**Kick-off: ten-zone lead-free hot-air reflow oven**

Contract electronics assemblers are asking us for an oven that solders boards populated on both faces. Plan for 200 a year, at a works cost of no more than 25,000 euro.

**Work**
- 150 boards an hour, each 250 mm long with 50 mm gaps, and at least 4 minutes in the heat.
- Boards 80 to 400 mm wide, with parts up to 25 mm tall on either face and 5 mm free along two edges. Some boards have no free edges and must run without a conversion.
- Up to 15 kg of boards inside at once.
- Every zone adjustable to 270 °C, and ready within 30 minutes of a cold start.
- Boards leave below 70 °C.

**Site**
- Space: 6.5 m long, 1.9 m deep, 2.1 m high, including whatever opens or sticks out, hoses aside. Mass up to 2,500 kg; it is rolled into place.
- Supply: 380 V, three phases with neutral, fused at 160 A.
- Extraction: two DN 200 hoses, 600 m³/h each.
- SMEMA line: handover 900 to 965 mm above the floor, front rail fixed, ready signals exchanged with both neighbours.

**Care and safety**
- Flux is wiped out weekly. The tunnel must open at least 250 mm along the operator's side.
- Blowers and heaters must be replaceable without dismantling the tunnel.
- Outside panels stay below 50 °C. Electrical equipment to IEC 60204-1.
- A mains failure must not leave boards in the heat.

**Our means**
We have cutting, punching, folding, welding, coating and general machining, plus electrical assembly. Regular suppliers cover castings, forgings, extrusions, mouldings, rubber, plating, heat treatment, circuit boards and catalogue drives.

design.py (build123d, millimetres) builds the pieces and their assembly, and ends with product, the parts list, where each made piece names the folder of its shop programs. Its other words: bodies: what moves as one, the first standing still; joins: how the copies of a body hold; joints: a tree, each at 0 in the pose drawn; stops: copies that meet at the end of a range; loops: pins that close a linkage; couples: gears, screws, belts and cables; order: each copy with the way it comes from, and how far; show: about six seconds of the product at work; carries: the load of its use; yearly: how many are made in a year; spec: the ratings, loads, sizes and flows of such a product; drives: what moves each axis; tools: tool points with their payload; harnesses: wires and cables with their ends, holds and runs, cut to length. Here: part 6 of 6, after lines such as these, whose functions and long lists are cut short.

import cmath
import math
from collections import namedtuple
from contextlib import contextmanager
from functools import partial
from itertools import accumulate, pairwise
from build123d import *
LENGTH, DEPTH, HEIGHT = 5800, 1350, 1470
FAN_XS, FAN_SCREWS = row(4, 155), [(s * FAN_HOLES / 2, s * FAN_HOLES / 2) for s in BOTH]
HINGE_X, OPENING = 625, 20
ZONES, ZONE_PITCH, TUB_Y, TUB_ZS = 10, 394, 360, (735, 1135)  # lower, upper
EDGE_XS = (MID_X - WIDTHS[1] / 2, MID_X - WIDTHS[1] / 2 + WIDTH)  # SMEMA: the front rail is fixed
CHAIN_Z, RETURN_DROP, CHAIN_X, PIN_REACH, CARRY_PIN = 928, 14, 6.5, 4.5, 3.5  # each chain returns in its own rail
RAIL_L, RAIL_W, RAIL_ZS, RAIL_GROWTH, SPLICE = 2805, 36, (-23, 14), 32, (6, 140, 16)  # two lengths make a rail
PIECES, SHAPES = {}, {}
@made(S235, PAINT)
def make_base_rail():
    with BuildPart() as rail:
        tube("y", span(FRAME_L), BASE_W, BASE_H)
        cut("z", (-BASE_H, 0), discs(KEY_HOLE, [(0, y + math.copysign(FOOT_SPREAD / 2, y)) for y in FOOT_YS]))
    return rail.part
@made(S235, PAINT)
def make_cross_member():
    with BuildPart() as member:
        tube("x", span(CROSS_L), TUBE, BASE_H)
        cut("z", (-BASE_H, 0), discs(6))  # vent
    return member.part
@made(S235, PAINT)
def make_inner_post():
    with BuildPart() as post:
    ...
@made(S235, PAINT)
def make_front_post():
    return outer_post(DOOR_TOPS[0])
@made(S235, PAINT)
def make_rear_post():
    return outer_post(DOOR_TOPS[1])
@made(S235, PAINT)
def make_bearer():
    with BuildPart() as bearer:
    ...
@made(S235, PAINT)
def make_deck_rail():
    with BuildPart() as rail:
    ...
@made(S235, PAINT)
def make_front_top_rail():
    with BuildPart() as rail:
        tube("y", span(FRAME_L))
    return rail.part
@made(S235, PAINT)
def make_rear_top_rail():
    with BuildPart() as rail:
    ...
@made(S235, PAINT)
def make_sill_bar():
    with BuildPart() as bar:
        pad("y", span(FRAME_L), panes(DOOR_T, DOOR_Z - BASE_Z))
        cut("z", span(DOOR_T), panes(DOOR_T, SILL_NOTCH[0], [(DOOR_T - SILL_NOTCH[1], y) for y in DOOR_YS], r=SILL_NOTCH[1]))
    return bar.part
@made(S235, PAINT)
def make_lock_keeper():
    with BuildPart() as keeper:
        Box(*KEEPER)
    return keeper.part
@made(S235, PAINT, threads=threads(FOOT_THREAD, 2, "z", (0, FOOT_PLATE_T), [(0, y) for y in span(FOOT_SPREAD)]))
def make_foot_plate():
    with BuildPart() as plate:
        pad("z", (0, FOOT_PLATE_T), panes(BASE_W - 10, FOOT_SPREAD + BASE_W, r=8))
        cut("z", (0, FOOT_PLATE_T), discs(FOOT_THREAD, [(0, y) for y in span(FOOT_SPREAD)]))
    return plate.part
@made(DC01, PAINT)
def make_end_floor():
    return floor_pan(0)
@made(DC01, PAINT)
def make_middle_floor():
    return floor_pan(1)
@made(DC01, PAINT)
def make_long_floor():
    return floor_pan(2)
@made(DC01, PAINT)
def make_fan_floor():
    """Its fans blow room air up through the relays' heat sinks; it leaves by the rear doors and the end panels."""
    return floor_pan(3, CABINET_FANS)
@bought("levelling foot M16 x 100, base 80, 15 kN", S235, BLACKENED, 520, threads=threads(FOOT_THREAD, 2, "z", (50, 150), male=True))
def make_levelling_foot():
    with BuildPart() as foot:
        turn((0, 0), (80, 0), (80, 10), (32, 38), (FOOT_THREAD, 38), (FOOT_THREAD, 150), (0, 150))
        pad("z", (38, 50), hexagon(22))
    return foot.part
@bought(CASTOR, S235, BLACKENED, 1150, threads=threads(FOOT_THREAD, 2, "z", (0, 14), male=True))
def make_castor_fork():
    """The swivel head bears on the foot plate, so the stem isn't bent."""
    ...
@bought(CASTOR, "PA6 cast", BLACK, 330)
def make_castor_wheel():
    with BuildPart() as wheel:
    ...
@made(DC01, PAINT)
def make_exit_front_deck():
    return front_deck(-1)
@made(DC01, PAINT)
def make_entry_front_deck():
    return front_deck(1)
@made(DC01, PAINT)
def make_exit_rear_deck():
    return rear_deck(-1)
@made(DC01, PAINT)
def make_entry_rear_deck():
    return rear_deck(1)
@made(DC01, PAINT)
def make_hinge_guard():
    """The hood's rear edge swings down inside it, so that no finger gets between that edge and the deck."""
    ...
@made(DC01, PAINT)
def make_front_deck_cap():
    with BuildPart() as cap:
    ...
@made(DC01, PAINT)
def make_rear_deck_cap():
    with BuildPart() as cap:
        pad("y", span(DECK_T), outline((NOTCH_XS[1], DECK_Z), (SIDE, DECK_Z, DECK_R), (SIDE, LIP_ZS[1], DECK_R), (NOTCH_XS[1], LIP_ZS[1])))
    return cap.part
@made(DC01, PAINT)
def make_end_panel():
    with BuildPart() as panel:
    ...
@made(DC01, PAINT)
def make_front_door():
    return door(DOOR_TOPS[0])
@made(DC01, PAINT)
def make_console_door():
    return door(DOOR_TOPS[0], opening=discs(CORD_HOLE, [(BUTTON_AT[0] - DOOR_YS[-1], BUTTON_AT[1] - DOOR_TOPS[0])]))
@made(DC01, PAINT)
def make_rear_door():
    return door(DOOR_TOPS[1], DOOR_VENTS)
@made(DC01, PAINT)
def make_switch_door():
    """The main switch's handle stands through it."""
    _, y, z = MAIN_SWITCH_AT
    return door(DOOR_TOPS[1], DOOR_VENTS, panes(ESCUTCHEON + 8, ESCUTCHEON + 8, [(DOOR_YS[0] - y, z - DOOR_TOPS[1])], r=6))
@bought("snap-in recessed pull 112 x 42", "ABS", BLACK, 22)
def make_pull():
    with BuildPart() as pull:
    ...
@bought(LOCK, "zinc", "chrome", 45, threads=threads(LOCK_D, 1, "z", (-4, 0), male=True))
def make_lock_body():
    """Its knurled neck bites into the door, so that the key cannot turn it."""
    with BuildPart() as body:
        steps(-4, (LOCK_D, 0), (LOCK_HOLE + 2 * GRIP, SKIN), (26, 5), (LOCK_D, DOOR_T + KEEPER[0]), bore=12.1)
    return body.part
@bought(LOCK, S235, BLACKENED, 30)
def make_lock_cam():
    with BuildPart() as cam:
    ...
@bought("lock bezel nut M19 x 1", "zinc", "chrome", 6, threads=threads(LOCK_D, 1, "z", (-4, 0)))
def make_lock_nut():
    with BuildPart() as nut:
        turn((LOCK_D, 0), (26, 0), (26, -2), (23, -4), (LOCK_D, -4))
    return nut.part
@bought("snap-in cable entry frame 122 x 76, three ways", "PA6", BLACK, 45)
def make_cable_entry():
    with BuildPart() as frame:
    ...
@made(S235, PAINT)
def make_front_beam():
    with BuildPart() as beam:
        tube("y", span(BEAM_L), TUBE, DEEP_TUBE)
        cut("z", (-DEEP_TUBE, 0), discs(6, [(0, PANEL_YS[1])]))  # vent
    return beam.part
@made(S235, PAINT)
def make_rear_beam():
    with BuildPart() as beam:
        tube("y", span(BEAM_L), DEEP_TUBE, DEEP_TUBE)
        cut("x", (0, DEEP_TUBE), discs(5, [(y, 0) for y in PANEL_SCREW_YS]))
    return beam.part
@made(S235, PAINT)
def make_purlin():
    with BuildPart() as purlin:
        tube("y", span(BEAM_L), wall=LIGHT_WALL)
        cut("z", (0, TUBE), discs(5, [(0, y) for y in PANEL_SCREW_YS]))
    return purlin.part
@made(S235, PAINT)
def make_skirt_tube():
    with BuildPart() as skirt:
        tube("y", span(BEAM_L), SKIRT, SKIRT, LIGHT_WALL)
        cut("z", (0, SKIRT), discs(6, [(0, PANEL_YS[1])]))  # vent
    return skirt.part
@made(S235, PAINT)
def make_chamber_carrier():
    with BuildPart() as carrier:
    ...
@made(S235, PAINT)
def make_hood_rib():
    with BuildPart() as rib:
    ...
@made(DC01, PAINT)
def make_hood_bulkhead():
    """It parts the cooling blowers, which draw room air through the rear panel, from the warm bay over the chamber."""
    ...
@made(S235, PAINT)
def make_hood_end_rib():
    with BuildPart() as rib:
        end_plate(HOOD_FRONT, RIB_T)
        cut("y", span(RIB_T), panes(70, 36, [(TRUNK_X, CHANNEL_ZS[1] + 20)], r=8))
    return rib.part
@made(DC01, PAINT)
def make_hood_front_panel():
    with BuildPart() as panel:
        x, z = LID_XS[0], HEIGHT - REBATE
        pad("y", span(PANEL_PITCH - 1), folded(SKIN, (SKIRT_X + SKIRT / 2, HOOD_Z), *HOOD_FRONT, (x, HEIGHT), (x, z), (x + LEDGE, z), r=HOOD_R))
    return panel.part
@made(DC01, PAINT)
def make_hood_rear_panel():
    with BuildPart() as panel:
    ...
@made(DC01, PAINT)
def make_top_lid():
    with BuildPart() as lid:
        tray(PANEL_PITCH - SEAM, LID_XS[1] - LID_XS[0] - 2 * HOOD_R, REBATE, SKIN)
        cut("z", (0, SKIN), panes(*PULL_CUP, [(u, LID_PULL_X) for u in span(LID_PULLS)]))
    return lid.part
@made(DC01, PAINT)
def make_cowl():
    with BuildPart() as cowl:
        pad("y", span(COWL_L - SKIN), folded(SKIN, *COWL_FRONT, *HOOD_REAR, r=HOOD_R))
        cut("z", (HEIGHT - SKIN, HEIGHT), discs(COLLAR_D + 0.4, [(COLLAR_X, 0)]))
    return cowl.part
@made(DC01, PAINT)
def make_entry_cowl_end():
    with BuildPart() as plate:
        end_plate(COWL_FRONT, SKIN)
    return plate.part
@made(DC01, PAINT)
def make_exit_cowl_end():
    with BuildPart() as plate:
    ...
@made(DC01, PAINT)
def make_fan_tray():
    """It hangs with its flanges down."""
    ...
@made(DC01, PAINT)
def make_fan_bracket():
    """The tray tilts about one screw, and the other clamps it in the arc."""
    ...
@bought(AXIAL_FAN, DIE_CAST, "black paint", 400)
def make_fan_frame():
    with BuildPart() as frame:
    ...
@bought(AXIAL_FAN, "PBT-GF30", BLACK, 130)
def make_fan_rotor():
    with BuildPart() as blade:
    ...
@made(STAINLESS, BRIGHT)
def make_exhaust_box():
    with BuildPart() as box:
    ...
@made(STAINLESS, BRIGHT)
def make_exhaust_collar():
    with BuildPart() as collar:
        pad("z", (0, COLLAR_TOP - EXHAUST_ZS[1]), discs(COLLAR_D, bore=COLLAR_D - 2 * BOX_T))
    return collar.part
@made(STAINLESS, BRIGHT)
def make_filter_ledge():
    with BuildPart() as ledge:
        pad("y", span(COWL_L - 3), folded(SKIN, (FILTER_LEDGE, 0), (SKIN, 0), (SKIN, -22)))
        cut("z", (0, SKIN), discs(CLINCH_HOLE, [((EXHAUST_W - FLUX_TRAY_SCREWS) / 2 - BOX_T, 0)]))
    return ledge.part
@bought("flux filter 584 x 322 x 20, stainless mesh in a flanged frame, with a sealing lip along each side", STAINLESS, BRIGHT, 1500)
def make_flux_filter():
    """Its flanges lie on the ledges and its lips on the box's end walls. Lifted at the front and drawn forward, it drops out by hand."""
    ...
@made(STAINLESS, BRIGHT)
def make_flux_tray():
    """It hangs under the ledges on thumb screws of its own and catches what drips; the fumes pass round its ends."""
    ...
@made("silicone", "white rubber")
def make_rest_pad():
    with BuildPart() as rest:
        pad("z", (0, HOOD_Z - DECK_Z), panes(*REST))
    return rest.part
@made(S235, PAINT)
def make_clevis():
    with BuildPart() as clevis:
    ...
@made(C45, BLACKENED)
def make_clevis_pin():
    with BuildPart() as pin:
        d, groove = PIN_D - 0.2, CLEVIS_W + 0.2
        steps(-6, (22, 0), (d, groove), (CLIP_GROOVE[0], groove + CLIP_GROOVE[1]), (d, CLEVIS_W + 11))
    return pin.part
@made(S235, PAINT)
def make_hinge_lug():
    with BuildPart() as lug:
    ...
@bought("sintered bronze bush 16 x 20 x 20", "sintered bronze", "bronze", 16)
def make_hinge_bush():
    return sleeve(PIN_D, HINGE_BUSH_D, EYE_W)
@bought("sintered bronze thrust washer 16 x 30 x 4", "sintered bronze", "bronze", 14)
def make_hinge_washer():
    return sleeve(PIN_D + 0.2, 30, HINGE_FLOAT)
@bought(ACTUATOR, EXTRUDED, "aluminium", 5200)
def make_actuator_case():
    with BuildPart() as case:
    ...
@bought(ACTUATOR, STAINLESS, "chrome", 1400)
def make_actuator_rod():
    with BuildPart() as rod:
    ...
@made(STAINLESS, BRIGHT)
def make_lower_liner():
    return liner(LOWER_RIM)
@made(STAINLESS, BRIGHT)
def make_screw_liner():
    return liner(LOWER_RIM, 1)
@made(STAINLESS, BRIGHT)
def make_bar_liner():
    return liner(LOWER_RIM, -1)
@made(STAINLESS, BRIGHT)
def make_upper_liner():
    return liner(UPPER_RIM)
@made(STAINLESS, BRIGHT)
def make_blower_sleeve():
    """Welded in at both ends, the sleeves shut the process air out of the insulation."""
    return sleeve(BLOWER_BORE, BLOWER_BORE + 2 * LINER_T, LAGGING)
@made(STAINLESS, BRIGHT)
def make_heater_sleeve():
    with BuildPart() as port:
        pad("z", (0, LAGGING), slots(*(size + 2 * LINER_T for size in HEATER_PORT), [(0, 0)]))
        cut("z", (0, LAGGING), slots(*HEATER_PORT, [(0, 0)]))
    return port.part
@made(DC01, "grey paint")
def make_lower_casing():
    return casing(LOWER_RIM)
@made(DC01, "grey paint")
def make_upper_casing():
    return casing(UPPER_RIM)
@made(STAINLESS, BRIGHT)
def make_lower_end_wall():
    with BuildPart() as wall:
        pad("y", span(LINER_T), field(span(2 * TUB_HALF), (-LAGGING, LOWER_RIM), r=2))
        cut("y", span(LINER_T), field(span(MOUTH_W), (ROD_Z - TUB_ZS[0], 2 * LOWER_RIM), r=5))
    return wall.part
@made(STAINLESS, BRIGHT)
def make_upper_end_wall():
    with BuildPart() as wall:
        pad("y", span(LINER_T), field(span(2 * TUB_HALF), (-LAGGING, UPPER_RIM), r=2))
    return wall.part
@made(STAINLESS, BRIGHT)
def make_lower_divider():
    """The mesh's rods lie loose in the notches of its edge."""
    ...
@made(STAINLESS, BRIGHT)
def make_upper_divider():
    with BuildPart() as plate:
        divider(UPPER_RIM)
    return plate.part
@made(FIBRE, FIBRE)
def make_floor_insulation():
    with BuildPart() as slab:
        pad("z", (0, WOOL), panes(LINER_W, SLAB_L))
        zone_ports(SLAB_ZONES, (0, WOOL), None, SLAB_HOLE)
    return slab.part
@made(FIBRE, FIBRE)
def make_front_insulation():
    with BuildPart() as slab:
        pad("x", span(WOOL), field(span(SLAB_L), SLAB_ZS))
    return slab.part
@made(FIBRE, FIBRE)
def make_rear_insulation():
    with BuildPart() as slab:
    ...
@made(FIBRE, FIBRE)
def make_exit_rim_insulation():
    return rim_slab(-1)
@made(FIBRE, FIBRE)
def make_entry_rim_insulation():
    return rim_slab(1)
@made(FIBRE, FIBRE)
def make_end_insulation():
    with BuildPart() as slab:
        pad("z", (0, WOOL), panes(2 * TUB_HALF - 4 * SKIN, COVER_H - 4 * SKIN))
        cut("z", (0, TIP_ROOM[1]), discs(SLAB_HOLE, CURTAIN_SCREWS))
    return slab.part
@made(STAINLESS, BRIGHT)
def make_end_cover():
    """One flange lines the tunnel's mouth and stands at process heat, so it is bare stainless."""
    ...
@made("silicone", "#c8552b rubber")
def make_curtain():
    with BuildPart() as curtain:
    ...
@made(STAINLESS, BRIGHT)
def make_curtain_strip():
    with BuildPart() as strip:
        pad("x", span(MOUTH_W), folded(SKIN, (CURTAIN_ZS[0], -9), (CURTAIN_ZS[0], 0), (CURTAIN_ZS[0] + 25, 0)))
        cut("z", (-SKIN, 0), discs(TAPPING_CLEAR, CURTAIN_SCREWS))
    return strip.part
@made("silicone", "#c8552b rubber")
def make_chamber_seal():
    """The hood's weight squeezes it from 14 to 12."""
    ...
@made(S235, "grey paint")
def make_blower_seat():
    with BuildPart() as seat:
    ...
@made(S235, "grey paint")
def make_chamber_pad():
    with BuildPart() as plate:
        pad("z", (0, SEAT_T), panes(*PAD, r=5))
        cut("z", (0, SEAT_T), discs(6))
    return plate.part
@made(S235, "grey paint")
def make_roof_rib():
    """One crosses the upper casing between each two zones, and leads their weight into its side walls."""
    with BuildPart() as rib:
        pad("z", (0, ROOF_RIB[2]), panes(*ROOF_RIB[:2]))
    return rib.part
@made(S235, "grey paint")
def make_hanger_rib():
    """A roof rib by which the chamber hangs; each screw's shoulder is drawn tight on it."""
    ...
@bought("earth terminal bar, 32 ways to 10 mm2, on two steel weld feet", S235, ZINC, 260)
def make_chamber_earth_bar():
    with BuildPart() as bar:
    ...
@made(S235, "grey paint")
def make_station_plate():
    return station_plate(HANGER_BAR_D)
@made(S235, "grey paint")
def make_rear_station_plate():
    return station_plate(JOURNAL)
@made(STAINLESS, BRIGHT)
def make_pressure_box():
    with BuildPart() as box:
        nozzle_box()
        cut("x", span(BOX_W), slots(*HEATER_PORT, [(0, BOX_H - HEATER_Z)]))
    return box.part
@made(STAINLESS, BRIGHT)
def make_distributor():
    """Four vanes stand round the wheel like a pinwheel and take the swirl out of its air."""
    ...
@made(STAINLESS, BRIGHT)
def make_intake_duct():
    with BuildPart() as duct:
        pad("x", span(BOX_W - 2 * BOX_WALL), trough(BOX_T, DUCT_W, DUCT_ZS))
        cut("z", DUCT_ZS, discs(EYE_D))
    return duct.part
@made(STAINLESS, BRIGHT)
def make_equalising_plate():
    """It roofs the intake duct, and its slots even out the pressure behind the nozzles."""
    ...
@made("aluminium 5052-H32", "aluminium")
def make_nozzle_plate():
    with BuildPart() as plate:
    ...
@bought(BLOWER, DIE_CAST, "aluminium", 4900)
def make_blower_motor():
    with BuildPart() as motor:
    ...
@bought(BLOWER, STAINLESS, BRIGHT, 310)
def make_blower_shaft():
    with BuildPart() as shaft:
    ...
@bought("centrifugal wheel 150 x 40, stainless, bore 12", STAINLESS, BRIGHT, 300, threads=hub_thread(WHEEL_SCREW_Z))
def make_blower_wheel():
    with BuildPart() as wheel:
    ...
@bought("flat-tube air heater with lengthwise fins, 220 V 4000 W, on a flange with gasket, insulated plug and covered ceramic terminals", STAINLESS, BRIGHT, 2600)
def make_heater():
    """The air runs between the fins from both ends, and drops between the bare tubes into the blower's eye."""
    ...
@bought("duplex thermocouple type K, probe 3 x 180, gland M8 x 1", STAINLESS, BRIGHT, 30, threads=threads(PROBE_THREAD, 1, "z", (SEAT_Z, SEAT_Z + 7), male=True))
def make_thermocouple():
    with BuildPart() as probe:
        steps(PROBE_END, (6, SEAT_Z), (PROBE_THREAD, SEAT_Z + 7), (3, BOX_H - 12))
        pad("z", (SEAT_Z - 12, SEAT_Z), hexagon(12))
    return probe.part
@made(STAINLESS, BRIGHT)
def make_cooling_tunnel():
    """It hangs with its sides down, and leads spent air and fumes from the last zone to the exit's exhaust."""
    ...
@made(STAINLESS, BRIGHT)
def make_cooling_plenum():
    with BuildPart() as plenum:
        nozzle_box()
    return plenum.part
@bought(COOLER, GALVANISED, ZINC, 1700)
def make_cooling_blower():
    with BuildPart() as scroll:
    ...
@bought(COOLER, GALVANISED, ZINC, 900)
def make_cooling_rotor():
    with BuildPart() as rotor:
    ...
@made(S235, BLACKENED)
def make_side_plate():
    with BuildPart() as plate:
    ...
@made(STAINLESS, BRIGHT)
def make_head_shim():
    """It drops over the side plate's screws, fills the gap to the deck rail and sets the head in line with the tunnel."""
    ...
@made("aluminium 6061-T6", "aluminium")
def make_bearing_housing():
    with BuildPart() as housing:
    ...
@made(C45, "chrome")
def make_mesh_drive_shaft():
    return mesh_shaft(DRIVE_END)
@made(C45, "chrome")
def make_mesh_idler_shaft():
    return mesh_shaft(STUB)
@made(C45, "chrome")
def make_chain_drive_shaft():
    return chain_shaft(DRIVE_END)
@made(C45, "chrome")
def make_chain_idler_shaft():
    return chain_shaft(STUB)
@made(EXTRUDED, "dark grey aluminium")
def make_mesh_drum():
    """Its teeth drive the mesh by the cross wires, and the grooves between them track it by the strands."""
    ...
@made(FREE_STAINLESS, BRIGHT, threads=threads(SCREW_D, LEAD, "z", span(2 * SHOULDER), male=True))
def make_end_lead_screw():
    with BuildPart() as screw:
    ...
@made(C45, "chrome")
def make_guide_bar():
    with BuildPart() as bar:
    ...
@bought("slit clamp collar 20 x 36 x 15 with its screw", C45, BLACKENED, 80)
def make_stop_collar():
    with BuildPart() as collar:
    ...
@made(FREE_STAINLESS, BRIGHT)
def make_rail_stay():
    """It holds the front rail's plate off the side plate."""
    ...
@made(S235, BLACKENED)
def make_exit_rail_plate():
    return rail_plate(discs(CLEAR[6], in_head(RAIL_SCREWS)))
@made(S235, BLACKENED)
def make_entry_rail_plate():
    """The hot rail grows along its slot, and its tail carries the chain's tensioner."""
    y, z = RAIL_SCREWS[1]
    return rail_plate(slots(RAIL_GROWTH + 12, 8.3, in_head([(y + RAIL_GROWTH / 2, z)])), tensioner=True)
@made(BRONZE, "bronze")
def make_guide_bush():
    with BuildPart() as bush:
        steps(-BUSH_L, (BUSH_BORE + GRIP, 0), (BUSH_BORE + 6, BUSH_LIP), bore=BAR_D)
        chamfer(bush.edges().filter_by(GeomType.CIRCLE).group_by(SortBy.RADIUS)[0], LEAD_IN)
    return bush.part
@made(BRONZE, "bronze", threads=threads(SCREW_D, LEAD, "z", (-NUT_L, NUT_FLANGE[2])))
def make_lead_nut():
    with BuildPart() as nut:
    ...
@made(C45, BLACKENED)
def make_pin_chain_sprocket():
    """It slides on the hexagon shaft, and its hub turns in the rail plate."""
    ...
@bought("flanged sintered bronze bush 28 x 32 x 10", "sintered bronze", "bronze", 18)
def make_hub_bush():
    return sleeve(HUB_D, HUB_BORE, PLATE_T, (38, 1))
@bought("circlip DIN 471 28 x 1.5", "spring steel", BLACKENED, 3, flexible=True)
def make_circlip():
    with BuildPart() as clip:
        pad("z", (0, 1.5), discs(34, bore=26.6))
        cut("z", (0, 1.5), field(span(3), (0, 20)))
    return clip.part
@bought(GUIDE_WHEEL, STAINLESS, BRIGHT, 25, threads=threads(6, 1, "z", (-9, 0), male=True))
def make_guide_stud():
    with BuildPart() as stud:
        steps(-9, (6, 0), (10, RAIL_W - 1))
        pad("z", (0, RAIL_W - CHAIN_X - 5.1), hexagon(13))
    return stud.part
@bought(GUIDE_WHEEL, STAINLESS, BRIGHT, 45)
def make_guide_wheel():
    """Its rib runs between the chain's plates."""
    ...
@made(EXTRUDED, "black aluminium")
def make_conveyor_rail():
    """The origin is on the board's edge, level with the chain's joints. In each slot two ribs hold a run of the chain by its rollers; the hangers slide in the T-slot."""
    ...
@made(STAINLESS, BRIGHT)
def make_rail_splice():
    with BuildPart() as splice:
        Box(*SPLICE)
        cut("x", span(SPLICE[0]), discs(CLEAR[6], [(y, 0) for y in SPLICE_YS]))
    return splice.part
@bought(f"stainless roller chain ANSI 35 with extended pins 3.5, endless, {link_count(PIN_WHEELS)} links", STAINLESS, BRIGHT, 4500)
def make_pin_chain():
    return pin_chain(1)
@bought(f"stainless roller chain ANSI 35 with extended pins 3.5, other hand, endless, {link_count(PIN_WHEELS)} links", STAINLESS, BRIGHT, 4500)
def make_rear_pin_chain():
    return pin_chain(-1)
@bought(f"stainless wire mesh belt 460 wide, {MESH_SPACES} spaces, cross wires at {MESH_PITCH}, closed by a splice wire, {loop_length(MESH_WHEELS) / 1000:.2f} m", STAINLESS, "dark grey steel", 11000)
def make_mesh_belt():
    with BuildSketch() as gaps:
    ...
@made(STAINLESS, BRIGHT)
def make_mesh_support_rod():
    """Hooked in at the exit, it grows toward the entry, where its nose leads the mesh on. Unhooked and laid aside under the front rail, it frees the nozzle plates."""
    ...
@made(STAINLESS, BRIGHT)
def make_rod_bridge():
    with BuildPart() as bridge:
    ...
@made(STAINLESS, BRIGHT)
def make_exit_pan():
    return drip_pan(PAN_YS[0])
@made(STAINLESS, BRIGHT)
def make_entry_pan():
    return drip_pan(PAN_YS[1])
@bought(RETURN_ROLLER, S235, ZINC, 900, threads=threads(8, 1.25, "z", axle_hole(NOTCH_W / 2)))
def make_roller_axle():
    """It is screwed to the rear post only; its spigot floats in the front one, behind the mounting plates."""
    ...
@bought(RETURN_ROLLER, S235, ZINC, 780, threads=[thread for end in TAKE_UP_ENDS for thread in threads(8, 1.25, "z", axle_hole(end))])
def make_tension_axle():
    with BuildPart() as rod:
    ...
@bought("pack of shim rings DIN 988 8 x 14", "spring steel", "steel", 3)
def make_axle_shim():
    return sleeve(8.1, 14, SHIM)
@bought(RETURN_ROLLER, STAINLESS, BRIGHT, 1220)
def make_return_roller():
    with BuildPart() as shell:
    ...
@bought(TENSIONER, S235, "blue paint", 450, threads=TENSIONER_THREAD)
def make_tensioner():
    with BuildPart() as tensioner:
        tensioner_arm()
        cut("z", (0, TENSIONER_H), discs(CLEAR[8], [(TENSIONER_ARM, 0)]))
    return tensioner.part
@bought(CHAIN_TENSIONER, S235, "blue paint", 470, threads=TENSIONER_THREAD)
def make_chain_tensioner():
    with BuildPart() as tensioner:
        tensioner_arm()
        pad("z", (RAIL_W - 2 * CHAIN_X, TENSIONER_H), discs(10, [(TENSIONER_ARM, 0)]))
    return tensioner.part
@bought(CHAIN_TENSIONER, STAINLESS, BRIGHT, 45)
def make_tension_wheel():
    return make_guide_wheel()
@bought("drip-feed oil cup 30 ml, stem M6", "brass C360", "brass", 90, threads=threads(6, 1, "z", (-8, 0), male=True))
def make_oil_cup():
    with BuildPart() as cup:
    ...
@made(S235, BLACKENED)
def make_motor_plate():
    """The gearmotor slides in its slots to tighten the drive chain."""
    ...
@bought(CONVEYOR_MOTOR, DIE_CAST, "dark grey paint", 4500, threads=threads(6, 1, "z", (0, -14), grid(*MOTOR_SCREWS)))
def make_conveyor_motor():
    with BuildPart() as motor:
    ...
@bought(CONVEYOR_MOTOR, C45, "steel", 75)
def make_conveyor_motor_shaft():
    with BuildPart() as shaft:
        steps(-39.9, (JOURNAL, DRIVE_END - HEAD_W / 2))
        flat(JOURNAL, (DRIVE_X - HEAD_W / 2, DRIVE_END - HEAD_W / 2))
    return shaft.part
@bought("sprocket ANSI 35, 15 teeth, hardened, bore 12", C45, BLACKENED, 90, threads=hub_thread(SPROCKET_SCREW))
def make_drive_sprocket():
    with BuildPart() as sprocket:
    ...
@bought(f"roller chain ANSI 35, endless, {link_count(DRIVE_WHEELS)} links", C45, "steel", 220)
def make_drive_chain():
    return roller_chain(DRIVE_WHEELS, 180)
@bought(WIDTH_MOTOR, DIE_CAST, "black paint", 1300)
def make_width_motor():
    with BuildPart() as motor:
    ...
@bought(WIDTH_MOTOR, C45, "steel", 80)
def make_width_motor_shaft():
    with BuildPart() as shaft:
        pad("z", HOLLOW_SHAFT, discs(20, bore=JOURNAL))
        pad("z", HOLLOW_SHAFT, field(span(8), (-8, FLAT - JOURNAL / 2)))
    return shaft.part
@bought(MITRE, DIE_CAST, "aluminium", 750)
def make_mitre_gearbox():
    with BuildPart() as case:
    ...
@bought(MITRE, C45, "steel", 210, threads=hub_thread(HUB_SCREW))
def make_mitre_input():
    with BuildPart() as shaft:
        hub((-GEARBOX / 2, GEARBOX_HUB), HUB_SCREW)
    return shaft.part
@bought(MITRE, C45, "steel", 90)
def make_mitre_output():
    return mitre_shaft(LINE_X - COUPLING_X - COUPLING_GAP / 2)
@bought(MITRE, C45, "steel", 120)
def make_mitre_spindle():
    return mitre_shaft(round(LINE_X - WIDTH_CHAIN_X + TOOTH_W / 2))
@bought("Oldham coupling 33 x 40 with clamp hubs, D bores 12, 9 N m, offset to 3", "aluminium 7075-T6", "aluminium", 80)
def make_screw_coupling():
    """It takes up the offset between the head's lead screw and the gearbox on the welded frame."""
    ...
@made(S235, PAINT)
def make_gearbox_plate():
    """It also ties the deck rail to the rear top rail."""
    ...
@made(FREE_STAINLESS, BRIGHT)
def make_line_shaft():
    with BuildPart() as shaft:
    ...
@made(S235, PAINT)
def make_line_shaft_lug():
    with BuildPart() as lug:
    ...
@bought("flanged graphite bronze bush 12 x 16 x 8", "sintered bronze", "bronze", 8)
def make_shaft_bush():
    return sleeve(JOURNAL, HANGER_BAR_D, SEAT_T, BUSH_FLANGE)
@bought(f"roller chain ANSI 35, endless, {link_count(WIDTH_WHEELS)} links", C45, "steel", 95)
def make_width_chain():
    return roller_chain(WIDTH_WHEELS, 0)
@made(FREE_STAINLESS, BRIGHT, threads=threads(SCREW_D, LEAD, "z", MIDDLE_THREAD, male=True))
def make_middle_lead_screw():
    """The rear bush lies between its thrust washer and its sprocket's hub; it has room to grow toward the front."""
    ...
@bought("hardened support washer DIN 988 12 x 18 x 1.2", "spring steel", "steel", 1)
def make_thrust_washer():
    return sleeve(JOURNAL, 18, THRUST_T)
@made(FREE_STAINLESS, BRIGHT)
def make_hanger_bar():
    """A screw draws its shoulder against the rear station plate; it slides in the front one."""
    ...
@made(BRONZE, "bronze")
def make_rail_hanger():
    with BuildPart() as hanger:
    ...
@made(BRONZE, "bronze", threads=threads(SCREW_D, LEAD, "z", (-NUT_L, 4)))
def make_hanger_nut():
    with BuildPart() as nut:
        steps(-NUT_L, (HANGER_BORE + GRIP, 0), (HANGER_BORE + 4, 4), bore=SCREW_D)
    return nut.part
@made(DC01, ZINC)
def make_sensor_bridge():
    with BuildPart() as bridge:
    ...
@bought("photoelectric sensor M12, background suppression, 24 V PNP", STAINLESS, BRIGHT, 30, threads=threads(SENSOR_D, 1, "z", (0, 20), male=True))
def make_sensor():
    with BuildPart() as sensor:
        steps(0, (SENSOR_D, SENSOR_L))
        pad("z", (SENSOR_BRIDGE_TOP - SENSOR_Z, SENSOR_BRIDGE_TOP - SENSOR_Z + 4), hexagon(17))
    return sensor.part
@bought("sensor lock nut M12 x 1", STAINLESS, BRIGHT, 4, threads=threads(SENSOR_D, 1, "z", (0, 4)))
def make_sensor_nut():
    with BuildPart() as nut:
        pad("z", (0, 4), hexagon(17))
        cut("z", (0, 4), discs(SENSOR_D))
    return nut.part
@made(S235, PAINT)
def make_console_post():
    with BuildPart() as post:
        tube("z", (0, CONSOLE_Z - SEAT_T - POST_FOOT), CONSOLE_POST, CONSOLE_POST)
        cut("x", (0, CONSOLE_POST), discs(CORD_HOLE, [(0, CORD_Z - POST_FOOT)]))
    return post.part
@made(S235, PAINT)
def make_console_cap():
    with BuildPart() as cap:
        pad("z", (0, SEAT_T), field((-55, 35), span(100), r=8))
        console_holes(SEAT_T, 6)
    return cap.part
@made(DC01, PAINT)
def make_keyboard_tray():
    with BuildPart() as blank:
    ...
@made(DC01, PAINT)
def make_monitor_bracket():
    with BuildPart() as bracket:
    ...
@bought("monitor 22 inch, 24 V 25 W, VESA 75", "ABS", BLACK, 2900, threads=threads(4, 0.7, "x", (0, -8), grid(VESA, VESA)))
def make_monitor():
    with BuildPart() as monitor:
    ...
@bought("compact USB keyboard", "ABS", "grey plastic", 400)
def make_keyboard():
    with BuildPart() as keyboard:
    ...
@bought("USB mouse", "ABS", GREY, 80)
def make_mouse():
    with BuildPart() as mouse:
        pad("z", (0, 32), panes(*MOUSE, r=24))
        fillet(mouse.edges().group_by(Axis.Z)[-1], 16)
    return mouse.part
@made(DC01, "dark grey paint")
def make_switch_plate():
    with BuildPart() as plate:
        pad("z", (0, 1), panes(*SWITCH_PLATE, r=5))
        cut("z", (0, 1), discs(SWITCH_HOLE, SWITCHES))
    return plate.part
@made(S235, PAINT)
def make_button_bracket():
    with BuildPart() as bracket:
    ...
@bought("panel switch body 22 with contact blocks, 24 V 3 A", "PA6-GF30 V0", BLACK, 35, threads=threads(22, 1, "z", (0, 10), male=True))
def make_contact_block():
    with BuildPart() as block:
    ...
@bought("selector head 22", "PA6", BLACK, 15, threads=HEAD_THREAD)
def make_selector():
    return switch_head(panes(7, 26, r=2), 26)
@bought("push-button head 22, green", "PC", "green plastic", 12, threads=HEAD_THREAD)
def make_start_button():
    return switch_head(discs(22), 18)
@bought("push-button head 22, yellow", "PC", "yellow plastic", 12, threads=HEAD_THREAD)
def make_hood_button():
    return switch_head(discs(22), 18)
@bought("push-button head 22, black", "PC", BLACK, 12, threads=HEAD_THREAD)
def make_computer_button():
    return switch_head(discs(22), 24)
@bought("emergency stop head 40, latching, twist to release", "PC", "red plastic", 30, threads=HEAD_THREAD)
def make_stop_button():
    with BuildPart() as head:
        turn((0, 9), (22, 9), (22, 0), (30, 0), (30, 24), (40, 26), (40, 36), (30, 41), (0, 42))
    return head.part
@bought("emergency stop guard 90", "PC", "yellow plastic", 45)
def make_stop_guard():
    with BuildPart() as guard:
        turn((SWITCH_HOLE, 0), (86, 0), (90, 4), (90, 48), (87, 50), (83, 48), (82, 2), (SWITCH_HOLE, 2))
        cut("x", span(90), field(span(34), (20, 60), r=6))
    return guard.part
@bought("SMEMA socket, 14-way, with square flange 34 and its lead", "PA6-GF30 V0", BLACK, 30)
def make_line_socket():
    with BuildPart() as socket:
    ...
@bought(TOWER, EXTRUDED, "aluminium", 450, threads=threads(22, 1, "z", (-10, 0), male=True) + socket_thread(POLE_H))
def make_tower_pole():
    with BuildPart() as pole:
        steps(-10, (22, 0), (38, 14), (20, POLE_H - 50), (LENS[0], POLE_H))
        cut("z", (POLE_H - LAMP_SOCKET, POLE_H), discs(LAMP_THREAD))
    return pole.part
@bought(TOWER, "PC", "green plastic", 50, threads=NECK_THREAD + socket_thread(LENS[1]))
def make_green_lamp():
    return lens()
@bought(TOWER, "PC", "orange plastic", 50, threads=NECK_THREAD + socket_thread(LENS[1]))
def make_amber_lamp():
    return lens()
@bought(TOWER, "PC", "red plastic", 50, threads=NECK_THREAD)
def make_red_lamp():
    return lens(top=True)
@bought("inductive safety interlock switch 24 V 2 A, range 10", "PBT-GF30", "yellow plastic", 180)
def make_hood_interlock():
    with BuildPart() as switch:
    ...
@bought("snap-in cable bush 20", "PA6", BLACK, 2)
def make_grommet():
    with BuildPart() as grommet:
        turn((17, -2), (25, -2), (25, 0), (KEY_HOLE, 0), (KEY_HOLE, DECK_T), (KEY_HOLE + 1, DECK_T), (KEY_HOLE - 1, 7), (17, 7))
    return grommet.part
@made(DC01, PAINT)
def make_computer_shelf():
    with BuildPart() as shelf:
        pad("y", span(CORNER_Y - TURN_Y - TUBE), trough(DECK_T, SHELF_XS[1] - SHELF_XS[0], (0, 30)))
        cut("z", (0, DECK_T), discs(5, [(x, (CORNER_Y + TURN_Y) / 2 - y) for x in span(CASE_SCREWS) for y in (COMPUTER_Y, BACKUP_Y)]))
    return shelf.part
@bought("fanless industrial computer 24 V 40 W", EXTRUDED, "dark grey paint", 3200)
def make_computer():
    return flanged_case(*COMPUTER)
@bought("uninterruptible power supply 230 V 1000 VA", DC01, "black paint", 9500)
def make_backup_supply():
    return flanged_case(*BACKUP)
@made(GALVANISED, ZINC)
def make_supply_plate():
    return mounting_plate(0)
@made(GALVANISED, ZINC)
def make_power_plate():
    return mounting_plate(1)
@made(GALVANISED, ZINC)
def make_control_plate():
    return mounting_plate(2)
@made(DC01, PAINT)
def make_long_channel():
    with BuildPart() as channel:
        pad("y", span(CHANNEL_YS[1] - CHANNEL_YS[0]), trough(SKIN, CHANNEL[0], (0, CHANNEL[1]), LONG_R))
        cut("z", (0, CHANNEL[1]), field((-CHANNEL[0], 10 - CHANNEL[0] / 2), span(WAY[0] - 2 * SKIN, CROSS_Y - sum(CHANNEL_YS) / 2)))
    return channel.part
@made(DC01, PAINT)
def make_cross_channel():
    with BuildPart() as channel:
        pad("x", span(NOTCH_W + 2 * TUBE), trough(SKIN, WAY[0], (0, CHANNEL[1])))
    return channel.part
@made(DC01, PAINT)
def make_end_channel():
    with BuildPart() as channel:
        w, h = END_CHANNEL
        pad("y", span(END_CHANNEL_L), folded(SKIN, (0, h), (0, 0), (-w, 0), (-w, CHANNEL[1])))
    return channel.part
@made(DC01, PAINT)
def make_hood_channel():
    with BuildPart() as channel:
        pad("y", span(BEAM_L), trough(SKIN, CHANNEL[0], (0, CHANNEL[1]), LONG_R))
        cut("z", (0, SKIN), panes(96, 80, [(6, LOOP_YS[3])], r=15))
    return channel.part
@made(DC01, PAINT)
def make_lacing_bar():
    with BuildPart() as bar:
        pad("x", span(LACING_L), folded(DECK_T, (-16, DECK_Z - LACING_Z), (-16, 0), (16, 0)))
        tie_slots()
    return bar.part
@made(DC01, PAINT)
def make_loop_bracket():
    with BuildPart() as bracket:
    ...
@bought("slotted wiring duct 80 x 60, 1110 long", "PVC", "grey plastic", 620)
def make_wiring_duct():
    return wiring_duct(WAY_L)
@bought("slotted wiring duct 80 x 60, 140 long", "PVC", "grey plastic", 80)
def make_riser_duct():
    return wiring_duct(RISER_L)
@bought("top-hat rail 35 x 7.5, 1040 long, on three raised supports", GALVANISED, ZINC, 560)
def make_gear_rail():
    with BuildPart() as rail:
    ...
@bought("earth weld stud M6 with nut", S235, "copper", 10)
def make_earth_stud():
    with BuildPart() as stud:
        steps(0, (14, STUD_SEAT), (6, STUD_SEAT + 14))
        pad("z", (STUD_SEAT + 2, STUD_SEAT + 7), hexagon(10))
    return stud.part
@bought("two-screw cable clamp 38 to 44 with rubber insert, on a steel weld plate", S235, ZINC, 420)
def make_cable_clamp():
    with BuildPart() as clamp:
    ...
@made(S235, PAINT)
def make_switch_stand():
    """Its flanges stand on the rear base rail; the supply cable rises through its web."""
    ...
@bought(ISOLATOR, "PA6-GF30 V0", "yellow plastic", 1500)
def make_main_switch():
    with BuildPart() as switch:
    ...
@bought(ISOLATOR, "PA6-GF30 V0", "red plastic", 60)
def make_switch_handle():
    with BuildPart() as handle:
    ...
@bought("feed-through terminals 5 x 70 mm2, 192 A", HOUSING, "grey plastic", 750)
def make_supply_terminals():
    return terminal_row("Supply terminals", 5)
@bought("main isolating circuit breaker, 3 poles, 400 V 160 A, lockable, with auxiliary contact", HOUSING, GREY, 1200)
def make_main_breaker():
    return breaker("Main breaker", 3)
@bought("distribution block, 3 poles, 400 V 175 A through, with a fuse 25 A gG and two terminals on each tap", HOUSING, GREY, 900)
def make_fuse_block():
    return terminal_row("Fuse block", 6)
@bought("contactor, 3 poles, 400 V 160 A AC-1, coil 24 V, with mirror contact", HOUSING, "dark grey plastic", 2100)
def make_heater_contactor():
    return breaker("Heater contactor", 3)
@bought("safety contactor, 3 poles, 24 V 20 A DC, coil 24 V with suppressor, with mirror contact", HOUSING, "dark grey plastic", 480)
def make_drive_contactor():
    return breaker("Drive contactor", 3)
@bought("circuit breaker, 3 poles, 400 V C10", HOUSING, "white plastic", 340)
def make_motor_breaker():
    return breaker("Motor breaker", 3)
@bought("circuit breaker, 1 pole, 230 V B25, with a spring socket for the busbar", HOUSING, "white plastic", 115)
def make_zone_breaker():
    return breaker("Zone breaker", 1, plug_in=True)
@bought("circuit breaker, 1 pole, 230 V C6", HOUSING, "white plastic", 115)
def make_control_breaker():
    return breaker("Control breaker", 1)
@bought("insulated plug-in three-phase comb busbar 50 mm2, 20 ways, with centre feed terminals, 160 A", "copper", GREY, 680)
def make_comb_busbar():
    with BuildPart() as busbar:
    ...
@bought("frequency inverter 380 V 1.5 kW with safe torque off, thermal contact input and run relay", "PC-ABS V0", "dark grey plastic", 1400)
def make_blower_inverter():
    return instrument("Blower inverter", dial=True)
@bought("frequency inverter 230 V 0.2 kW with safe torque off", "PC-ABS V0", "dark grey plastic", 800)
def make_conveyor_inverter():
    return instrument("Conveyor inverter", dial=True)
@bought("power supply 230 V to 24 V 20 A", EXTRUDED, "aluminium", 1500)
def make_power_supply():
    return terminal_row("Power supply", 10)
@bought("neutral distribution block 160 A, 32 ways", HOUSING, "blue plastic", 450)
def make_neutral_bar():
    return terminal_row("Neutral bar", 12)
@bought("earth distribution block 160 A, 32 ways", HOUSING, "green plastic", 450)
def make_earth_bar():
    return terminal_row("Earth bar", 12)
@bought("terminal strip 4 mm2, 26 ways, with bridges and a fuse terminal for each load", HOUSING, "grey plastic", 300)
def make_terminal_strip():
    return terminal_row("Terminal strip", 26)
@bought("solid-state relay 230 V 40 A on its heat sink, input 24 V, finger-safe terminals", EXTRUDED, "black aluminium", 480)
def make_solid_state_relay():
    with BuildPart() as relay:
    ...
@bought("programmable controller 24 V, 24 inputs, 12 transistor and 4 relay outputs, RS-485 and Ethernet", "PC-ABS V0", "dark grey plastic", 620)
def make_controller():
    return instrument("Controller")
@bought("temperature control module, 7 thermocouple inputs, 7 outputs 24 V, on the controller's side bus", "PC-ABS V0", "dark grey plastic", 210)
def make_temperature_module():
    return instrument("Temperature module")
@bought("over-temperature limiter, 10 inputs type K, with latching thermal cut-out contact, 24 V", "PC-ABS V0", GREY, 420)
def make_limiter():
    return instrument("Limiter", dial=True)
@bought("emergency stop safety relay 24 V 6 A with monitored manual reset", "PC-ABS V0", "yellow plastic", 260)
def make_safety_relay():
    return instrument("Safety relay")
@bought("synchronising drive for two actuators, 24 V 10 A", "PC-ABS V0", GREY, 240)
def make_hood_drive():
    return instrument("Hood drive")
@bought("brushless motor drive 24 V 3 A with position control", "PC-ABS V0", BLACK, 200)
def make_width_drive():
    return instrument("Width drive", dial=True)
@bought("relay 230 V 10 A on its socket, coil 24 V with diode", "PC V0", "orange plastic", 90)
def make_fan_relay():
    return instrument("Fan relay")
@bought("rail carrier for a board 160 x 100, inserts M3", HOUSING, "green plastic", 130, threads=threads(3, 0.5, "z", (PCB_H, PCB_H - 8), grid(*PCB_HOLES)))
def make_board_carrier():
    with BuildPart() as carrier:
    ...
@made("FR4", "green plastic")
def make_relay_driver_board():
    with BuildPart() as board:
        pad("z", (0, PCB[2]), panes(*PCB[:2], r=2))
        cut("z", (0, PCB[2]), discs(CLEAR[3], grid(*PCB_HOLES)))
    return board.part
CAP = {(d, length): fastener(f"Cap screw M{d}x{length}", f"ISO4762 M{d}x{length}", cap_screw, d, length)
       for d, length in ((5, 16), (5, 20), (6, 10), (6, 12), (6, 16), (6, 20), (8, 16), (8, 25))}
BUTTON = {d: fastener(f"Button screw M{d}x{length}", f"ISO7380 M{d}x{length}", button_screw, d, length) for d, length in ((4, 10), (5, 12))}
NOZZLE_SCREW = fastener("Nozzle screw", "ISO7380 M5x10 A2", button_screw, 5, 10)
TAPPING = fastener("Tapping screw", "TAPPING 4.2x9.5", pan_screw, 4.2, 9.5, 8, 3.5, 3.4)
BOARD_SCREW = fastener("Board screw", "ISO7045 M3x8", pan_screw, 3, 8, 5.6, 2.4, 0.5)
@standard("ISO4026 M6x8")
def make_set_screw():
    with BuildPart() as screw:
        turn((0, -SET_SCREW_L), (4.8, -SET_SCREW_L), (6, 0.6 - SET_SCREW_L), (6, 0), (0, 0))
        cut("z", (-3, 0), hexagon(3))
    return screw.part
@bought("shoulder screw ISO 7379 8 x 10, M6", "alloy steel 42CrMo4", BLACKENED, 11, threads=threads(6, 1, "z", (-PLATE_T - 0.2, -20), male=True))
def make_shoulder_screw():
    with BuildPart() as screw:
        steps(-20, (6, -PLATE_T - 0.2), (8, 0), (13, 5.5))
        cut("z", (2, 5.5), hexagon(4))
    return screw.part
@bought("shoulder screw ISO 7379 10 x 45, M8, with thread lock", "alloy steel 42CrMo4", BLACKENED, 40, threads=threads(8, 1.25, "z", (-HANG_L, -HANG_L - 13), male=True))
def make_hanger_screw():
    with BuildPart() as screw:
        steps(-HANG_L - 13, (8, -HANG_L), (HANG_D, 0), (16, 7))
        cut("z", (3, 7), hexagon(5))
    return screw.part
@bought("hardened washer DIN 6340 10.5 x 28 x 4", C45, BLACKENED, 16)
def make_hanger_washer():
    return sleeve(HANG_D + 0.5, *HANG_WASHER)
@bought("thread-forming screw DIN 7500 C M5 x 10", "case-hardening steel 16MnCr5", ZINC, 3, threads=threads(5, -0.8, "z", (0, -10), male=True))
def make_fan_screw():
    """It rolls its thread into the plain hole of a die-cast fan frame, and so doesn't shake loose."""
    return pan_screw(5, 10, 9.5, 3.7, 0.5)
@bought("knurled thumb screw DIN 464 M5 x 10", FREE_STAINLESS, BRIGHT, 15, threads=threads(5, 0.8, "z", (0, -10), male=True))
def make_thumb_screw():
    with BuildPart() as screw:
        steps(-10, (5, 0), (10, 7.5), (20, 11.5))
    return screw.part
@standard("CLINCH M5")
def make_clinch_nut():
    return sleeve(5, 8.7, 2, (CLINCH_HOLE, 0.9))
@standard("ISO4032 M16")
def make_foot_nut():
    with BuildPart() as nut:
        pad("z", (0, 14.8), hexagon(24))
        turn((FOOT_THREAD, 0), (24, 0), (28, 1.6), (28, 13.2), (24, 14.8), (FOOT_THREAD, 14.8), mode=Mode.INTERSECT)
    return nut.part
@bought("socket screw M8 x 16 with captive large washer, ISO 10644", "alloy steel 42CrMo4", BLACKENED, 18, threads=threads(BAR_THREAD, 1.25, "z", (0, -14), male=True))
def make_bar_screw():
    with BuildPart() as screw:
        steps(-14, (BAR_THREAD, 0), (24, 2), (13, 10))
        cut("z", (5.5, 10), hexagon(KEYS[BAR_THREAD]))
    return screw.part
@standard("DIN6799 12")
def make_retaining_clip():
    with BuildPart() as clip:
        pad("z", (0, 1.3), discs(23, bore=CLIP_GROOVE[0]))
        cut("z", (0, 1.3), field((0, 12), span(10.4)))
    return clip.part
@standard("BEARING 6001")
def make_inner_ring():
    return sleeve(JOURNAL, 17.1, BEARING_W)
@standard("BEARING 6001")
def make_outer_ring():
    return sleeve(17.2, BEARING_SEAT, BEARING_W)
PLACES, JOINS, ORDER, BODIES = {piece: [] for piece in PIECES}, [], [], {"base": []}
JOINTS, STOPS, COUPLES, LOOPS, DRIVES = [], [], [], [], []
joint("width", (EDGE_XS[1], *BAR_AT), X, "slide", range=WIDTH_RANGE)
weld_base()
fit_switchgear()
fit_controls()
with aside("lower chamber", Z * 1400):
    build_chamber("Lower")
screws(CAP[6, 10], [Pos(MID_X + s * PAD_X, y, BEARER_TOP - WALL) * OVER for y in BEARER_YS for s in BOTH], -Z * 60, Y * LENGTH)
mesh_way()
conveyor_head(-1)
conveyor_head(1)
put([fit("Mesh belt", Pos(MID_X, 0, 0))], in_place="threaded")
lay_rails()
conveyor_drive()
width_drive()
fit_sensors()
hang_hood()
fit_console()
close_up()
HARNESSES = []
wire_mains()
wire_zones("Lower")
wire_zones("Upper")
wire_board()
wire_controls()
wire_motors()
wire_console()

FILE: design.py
def copies(piece):
    shape = SHAPES[piece]()
    return [place * shape for place in PLACES[piece]]


if __name__ == "__main__":
    assembly = Compound(children=[
        *copies("Base rail"),  # Base rail
        *copies("Cross member"),  # Cross member
        *copies("Inner post"),  # Inner post
        *copies("Front post"),  # Front post
        *copies("Rear post"),  # Rear post
        *copies("Bearer"),  # Bearer
        *copies("Deck rail"),  # Deck rail
        *copies("Front top rail"),  # Front top rail
        *copies("Rear top rail"),  # Rear top rail
        *copies("Sill bar"),  # Sill bar
        *copies("Lock keeper"),  # Lock keeper
        *copies("Foot plate"),  # Foot plate
        *copies("End floor"),  # End floor
        *copies("Middle floor"),  # Middle floor
        *copies("Long floor"),  # Long floor
        *copies("Fan floor"),  # Fan floor
        *copies("Levelling foot"),  # Levelling foot
        *copies("Castor fork"),  # Castor fork
        *copies("Castor wheel"),  # Castor wheel
        *copies("Exit front deck"),  # Exit front deck
        *copies("Entry front deck"),  # Entry front deck
        *copies("Exit rear deck"),  # Exit rear deck
        *copies("Entry rear deck"),  # Entry rear deck
        *copies("Hinge guard"),  # Hinge guard
        *copies("Front deck cap"),  # Front deck cap
        *copies("Rear deck cap"),  # Rear deck cap
        *copies("End panel"),  # End panel
        *copies("Front door"),  # Front door
        *copies("Console door"),  # Console door
        *copies("Rear door"),  # Rear door
        *copies("Switch door"),  # Switch door
        *copies("Pull"),  # Pull
        *copies("Lock body"),  # Lock body
        *copies("Lock cam"),  # Lock cam
        *copies("Lock nut"),  # Lock nut
        *copies("Cable entry"),  # Cable entry
        *copies("Front beam"),  # Front beam
        *copies("Rear beam"),  # Rear beam
        *copies("Purlin"),  # Purlin
        *copies("Skirt tube"),  # Skirt tube
        *copies("Chamber carrier"),  # Chamber carrier
        *copies("Hood rib"),  # Hood rib
        *copies("Hood bulkhead"),  # Hood bulkhead
        *copies("Hood end rib"),  # Hood end rib
        *copies("Hood front panel"),  # Hood front panel
        *copies("Hood rear panel"),  # Hood rear panel
        *copies("Top lid"),  # Top lid
        *copies("Cowl"),  # Cowl
        *copies("Entry cowl end"),  # Entry cowl end
        *copies("Exit cowl end"),  # Exit cowl end
        *copies("Fan tray"),  # Fan tray
        *copies("Fan bracket"),  # Fan bracket
        *copies("Fan frame"),  # Fan frame
        *copies("Fan rotor"),  # Fan rotor
        *copies("Exhaust box"),  # Exhaust box
        *copies("Exhaust collar"),  # Exhaust collar
        *copies("Filter ledge"),  # Filter ledge
        *copies("Flux filter"),  # Flux filter
        *copies("Flux tray"),  # Flux tray
        *copies("Rest pad"),  # Rest pad
        *copies("Clevis"),  # Clevis
        *copies("Clevis pin"),  # Clevis pin
        *copies("Hinge lug"),  # Hinge lug
        *copies("Hinge bush"),  # Hinge bush
        *copies("Hinge washer"),  # Hinge washer
        *copies("Actuator case"),  # Actuator case
        *copies("Actuator rod"),  # Actuator rod
        *copies("Lower liner"),  # Lower liner
        *copies("Screw liner"),  # Screw liner
        *copies("Bar liner"),  # Bar liner
        *copies("Upper liner"),  # Upper liner
        *copies("Blower sleeve"),  # Blower sleeve
        *copies("Heater sleeve"),  # Heater sleeve
        *copies("Lower casing"),  # Lower casing
        *copies("Upper casing"),  # Upper casing
        *copies("Lower end wall"),  # Lower end wall
        *copies("Upper end wall"),  # Upper end wall
        *copies("Lower divider"),  # Lower divider
        *copies("Upper divider"),  # Upper divider
        *copies("Floor insulation"),  # Floor insulation
        *copies("Front insulation"),  # Front insulation
        *copies("Rear insulation"),  # Rear insulation
        *copies("Exit rim insulation"),  # Exit rim insulation
        *copies("Entry rim insulation"),  # Entry rim insulation
        *copies("End insulation"),  # End insulation
        *copies("End cover"),  # End cover
        *copies("Curtain"),  # Curtain
        *copies("Curtain strip"),  # Curtain strip
        *copies("Chamber seal"),  # Chamber seal
        *copies("Blower seat"),  # Blower seat
        *copies("Chamber pad"),  # Chamber pad
        *copies("Roof rib"),  # Roof rib
        *copies("Hanger rib"),  # Hanger rib
        *copies("Chamber earth bar"),  # Chamber earth bar
        *copies("Station plate"),  # Station plate
        *copies("Rear station plate"),  # Rear station plate
        *copies("Pressure box"),  # Pressure box
        *copies("Distributor"),  # Distributor
        *copies("Intake duct"),  # Intake duct
        *copies("Equalising plate"),  # Equalising plate
        *copies("Nozzle plate"),  # Nozzle plate
        *copies("Blower motor"),  # Blower motor
        *copies("Blower shaft"),  # Blower shaft
        *copies("Blower wheel"),  # Blower wheel
        *copies("Heater"),  # Heater
        *copies("Thermocouple"),  # Thermocouple
        *copies("Cooling tunnel"),  # Cooling tunnel
        *copies("Cooling plenum"),  # Cooling plenum
        *copies("Cooling blower"),  # Cooling blower
        *copies("Cooling rotor"),  # Cooling rotor
        *copies("Side plate"),  # Side plate
        *copies("Head shim"),  # Head shim
        *copies("Bearing housing"),  # Bearing housing
        *copies("Mesh drive shaft"),  # Mesh drive shaft
        *copies("Mesh idler shaft"),  # Mesh idler shaft
        *copies("Chain drive shaft"),  # Chain drive shaft
        *copies("Chain idler shaft"),  # Chain idler shaft
        *copies("Mesh drum"),  # Mesh drum
        *copies("End lead screw"),  # End lead screw
        *copies("Guide bar"),  # Guide bar
        *copies("Stop collar"),  # Stop collar
        *copies("Rail stay"),  # Rail stay
        *copies("Exit rail plate"),  # Exit rail plate
        *copies("Entry rail plate"),  # Entry rail plate
        *copies("Guide bush"),  # Guide bush
        *copies("Lead nut"),  # Lead nut
        *copies("Pin chain sprocket"),  # Pin chain sprocket
        *copies("Hub bush"),  # Hub bush
        *copies("Circlip"),  # Circlip
        *copies("Guide stud"),  # Guide stud
        *copies("Guide wheel"),  # Guide wheel
        *copies("Conveyor rail"),  # Conveyor rail
        *copies("Rail splice"),  # Rail splice
        *copies("Pin chain"),  # Pin chain
        *copies("Rear pin chain"),  # Rear pin chain
        *copies("Mesh belt"),  # Mesh belt
        *copies("Mesh support rod"),  # Mesh support rod
        *copies("Rod bridge"),  # Rod bridge
        *copies("Exit pan"),  # Exit pan
        *copies("Entry pan"),  # Entry pan
        *copies("Roller axle"),  # Roller axle
        *copies("Tension axle"),  # Tension axle
        *copies("Axle shim"),  # Axle shim
        *copies("Return roller"),  # Return roller
        *copies("Tensioner"),  # Tensioner
        *copies("Chain tensioner"),  # Chain tensioner
        *copies("Tension wheel"),  # Tension wheel
        *copies("Oil cup"),  # Oil cup
        *copies("Motor plate"),  # Motor plate
        *copies("Conveyor motor"),  # Conveyor motor
        *copies("Conveyor motor shaft"),  # Conveyor motor shaft
        *copies("Drive sprocket"),  # Drive sprocket
        *copies("Drive chain"),  # Drive chain
        *copies("Width motor"),  # Width motor
        *copies("Width motor shaft"),  # Width motor shaft
        *copies("Mitre gearbox"),  # Mitre gearbox
        *copies("Mitre input"),  # Mitre input
        *copies("Mitre output"),  # Mitre output
        *copies("Mitre spindle"),  # Mitre spindle
        *copies("Screw coupling"),  # Screw coupling
        *copies("Gearbox plate"),  # Gearbox plate
        *copies("Line shaft"),  # Line shaft
        *copies("Line shaft lug"),  # Line shaft lug
        *copies("Shaft bush"),  # Shaft bush
        *copies("Width chain"),  # Width chain
        *copies("Middle lead screw"),  # Middle lead screw
        *copies("Thrust washer"),  # Thrust washer
        *copies("Hanger bar"),  # Hanger bar
        *copies("Rail hanger"),  # Rail hanger
        *copies("Hanger nut"),  # Hanger nut
        *copies("Sensor bridge"),  # Sensor bridge
        *copies("Sensor"),  # Sensor
        *copies("Sensor nut"),  # Sensor nut
        *copies("Console post"),  # Console post
        *copies("Console cap"),  # Console cap
        *copies("Keyboard tray"),  # Keyboard tray
        *copies("Monitor bracket"),  # Monitor bracket
        *copies("Monitor"),  # Monitor
        *copies("Keyboard"),  # Keyboard
        *copies("Mouse"),  # Mouse
        *copies("Switch plate"),  # Switch plate
        *copies("Button bracket"),  # Button bracket
        *copies("Contact block"),  # Contact block
        *copies("Selector"),  # Selector
        *copies("Start button"),  # Start button
        *copies("Hood button"),  # Hood button
        *copies("Computer button"),  # Computer button
        *copies("Stop button"),  # Stop button
        *copies("Stop guard"),  # Stop guard
        *copies("Line socket"),  # Line socket
        *copies("Tower pole"),  # Tower pole
        *copies("Green lamp"),  # Green lamp
        *copies("Amber lamp"),  # Amber lamp
        *copies("Red lamp"),  # Red lamp
        *copies("Hood interlock"),  # Hood interlock
        *copies("Grommet"),  # Grommet
        *copies("Computer shelf"),  # Computer shelf
        *copies("Computer"),  # Computer
        *copies("Backup supply"),  # Backup supply
        *copies("Supply plate"),  # Supply plate
        *copies("Power plate"),  # Power plate
        *copies("Control plate"),  # Control plate
        *copies("Long channel"),  # Long channel
        *copies("Cross channel"),  # Cross channel
        *copies("End channel"),  # End channel
        *copies("Hood channel"),  # Hood channel
        *copies("Lacing bar"),  # Lacing bar
        *copies("Loop bracket"),  # Loop bracket
        *copies("Wiring duct"),  # Wiring duct
        *copies("Riser duct"),  # Riser duct
        *copies("Gear rail"),  # Gear rail
        *copies("Earth stud"),  # Earth stud
        *copies("Cable clamp"),  # Cable clamp
        *copies("Switch stand"),  # Switch stand
        *copies("Main switch"),  # Main switch
        *copies("Switch handle"),  # Switch handle
        *copies("Supply terminals"),  # Supply terminals
        *copies("Main breaker"),  # Main breaker
        *copies("Fuse block"),  # Fuse block
        *copies("Heater contactor"),  # Heater contactor
        *copies("Drive contactor"),  # Drive contactor
        *copies("Motor breaker"),  # Motor breaker
        *copies("Zone breaker"),  # Zone breaker
        *copies("Control breaker"),  # Control breaker
        *copies("Comb busbar"),  # Comb busbar
        *copies("Blower inverter"),  # Blower inverter
        *copies("Conveyor inverter"),  # Conveyor inverter
        *copies("Power supply"),  # Power supply
        *copies("Neutral bar"),  # Neutral bar
        *copies("Earth bar"),  # Earth bar
        *copies("Terminal strip"),  # Terminal strip
        *copies("Solid state relay"),  # Solid state relay
        *copies("Controller"),  # Controller
        *copies("Temperature module"),  # Temperature module
        *copies("Limiter"),  # Limiter
        *copies("Safety relay"),  # Safety relay
        *copies("Hood drive"),  # Hood drive
        *copies("Width drive"),  # Width drive
        *copies("Fan relay"),  # Fan relay
        *copies("Board carrier"),  # Board carrier
        *copies("Relay driver board"),  # Relay driver board
        *copies("Cap screw M5x16"),  # Cap screw M5x16
        *copies("Cap screw M5x20"),  # Cap screw M5x20
        *copies("Cap screw M6x10"),  # Cap screw M6x10
        *copies("Cap screw M6x12"),  # Cap screw M6x12
        *copies("Cap screw M6x16"),  # Cap screw M6x16
        *copies("Cap screw M6x20"),  # Cap screw M6x20
        *copies("Cap screw M8x16"),  # Cap screw M8x16
        *copies("Cap screw M8x25"),  # Cap screw M8x25
        *copies("Button screw M4x10"),  # Button screw M4x10
        *copies("Button screw M5x12"),  # Button screw M5x12
        *copies("Nozzle screw"),  # Nozzle screw
        *copies("Tapping screw"),  # Tapping screw
        *copies("Board screw"),  # Board screw
        *copies("Set screw"),  # Set screw
        *copies("Shoulder screw"),  # Shoulder screw
        *copies("Hanger screw"),  # Hanger screw
        *copies("Hanger washer"),  # Hanger washer
        *copies("Fan screw"),  # Fan screw
        *copies("Thumb screw"),  # Thumb screw
        *copies("Clinch nut"),  # Clinch nut
        *copies("Foot nut"),  # Foot nut
        *copies("Bar screw"),  # Bar screw
        *copies("Retaining clip"),  # Retaining clip
        *copies("Inner ring"),  # Inner ring
        *copies("Outer ring"),  # Outer ring
    ])

product = {
    "name": "Ten-zone lead-free hot-air reflow oven", "yearly": 200,
    "pieces": PIECES, "bodies": BODIES, "joins": JOINS, "joints": JOINTS, "stops": STOPS, "couples": COUPLES, "loops": LOOPS, "drives": DRIVES,
    "harnesses": HARNESSES, "order": ORDER,
    "tools": [{"on": "Conveyor rail-4", "at": [EDGE_XS[1], TUB_Y, CHAIN_Z + RAIL_ZS[1]], "payload_kg": 10}],
    "carries": [{"on": [f"Conveyor rail-{k + 1}" for k in range(4)], "newtons": 200}, {"on": ["Keyboard tray-1"], "newtons": 50}],
    "show": [{"move": {"conveyor": 360, "width": 200, **{f"exit fan {k + 1}": 1440 for k in range(len(FAN_XS))}}, "seconds": 1.5, "steady": True},
             {"move": {"hood": OPENING}, "seconds": 1.5},
             {"move": {"width": 0, "conveyor": 720, **{drive["joint"]: 1440 for drive in DRIVES if "blower" in drive["joint"]}}, "seconds": 1.5, "steady": True},
             {"move": {"hood": 0}, "seconds": 1.5}],
    "spec": {"size": [LENGTH, None, None], "grams": 2100000,
             "volts": 380, "watts": 82000, "rpm": 2800, "range_c": [25, 300], "hot": {f"Heater-{k + 1}": 400 for k in range(2 * ZONES)},
             "mates": [["Monitor bracket-1", "VESA 75"], ["Conveyor rail-1", "SMEMA board line"], ["Exhaust collar-1", "hose DN 200"], ["Exhaust collar-2", "hose DN 200"]]}}
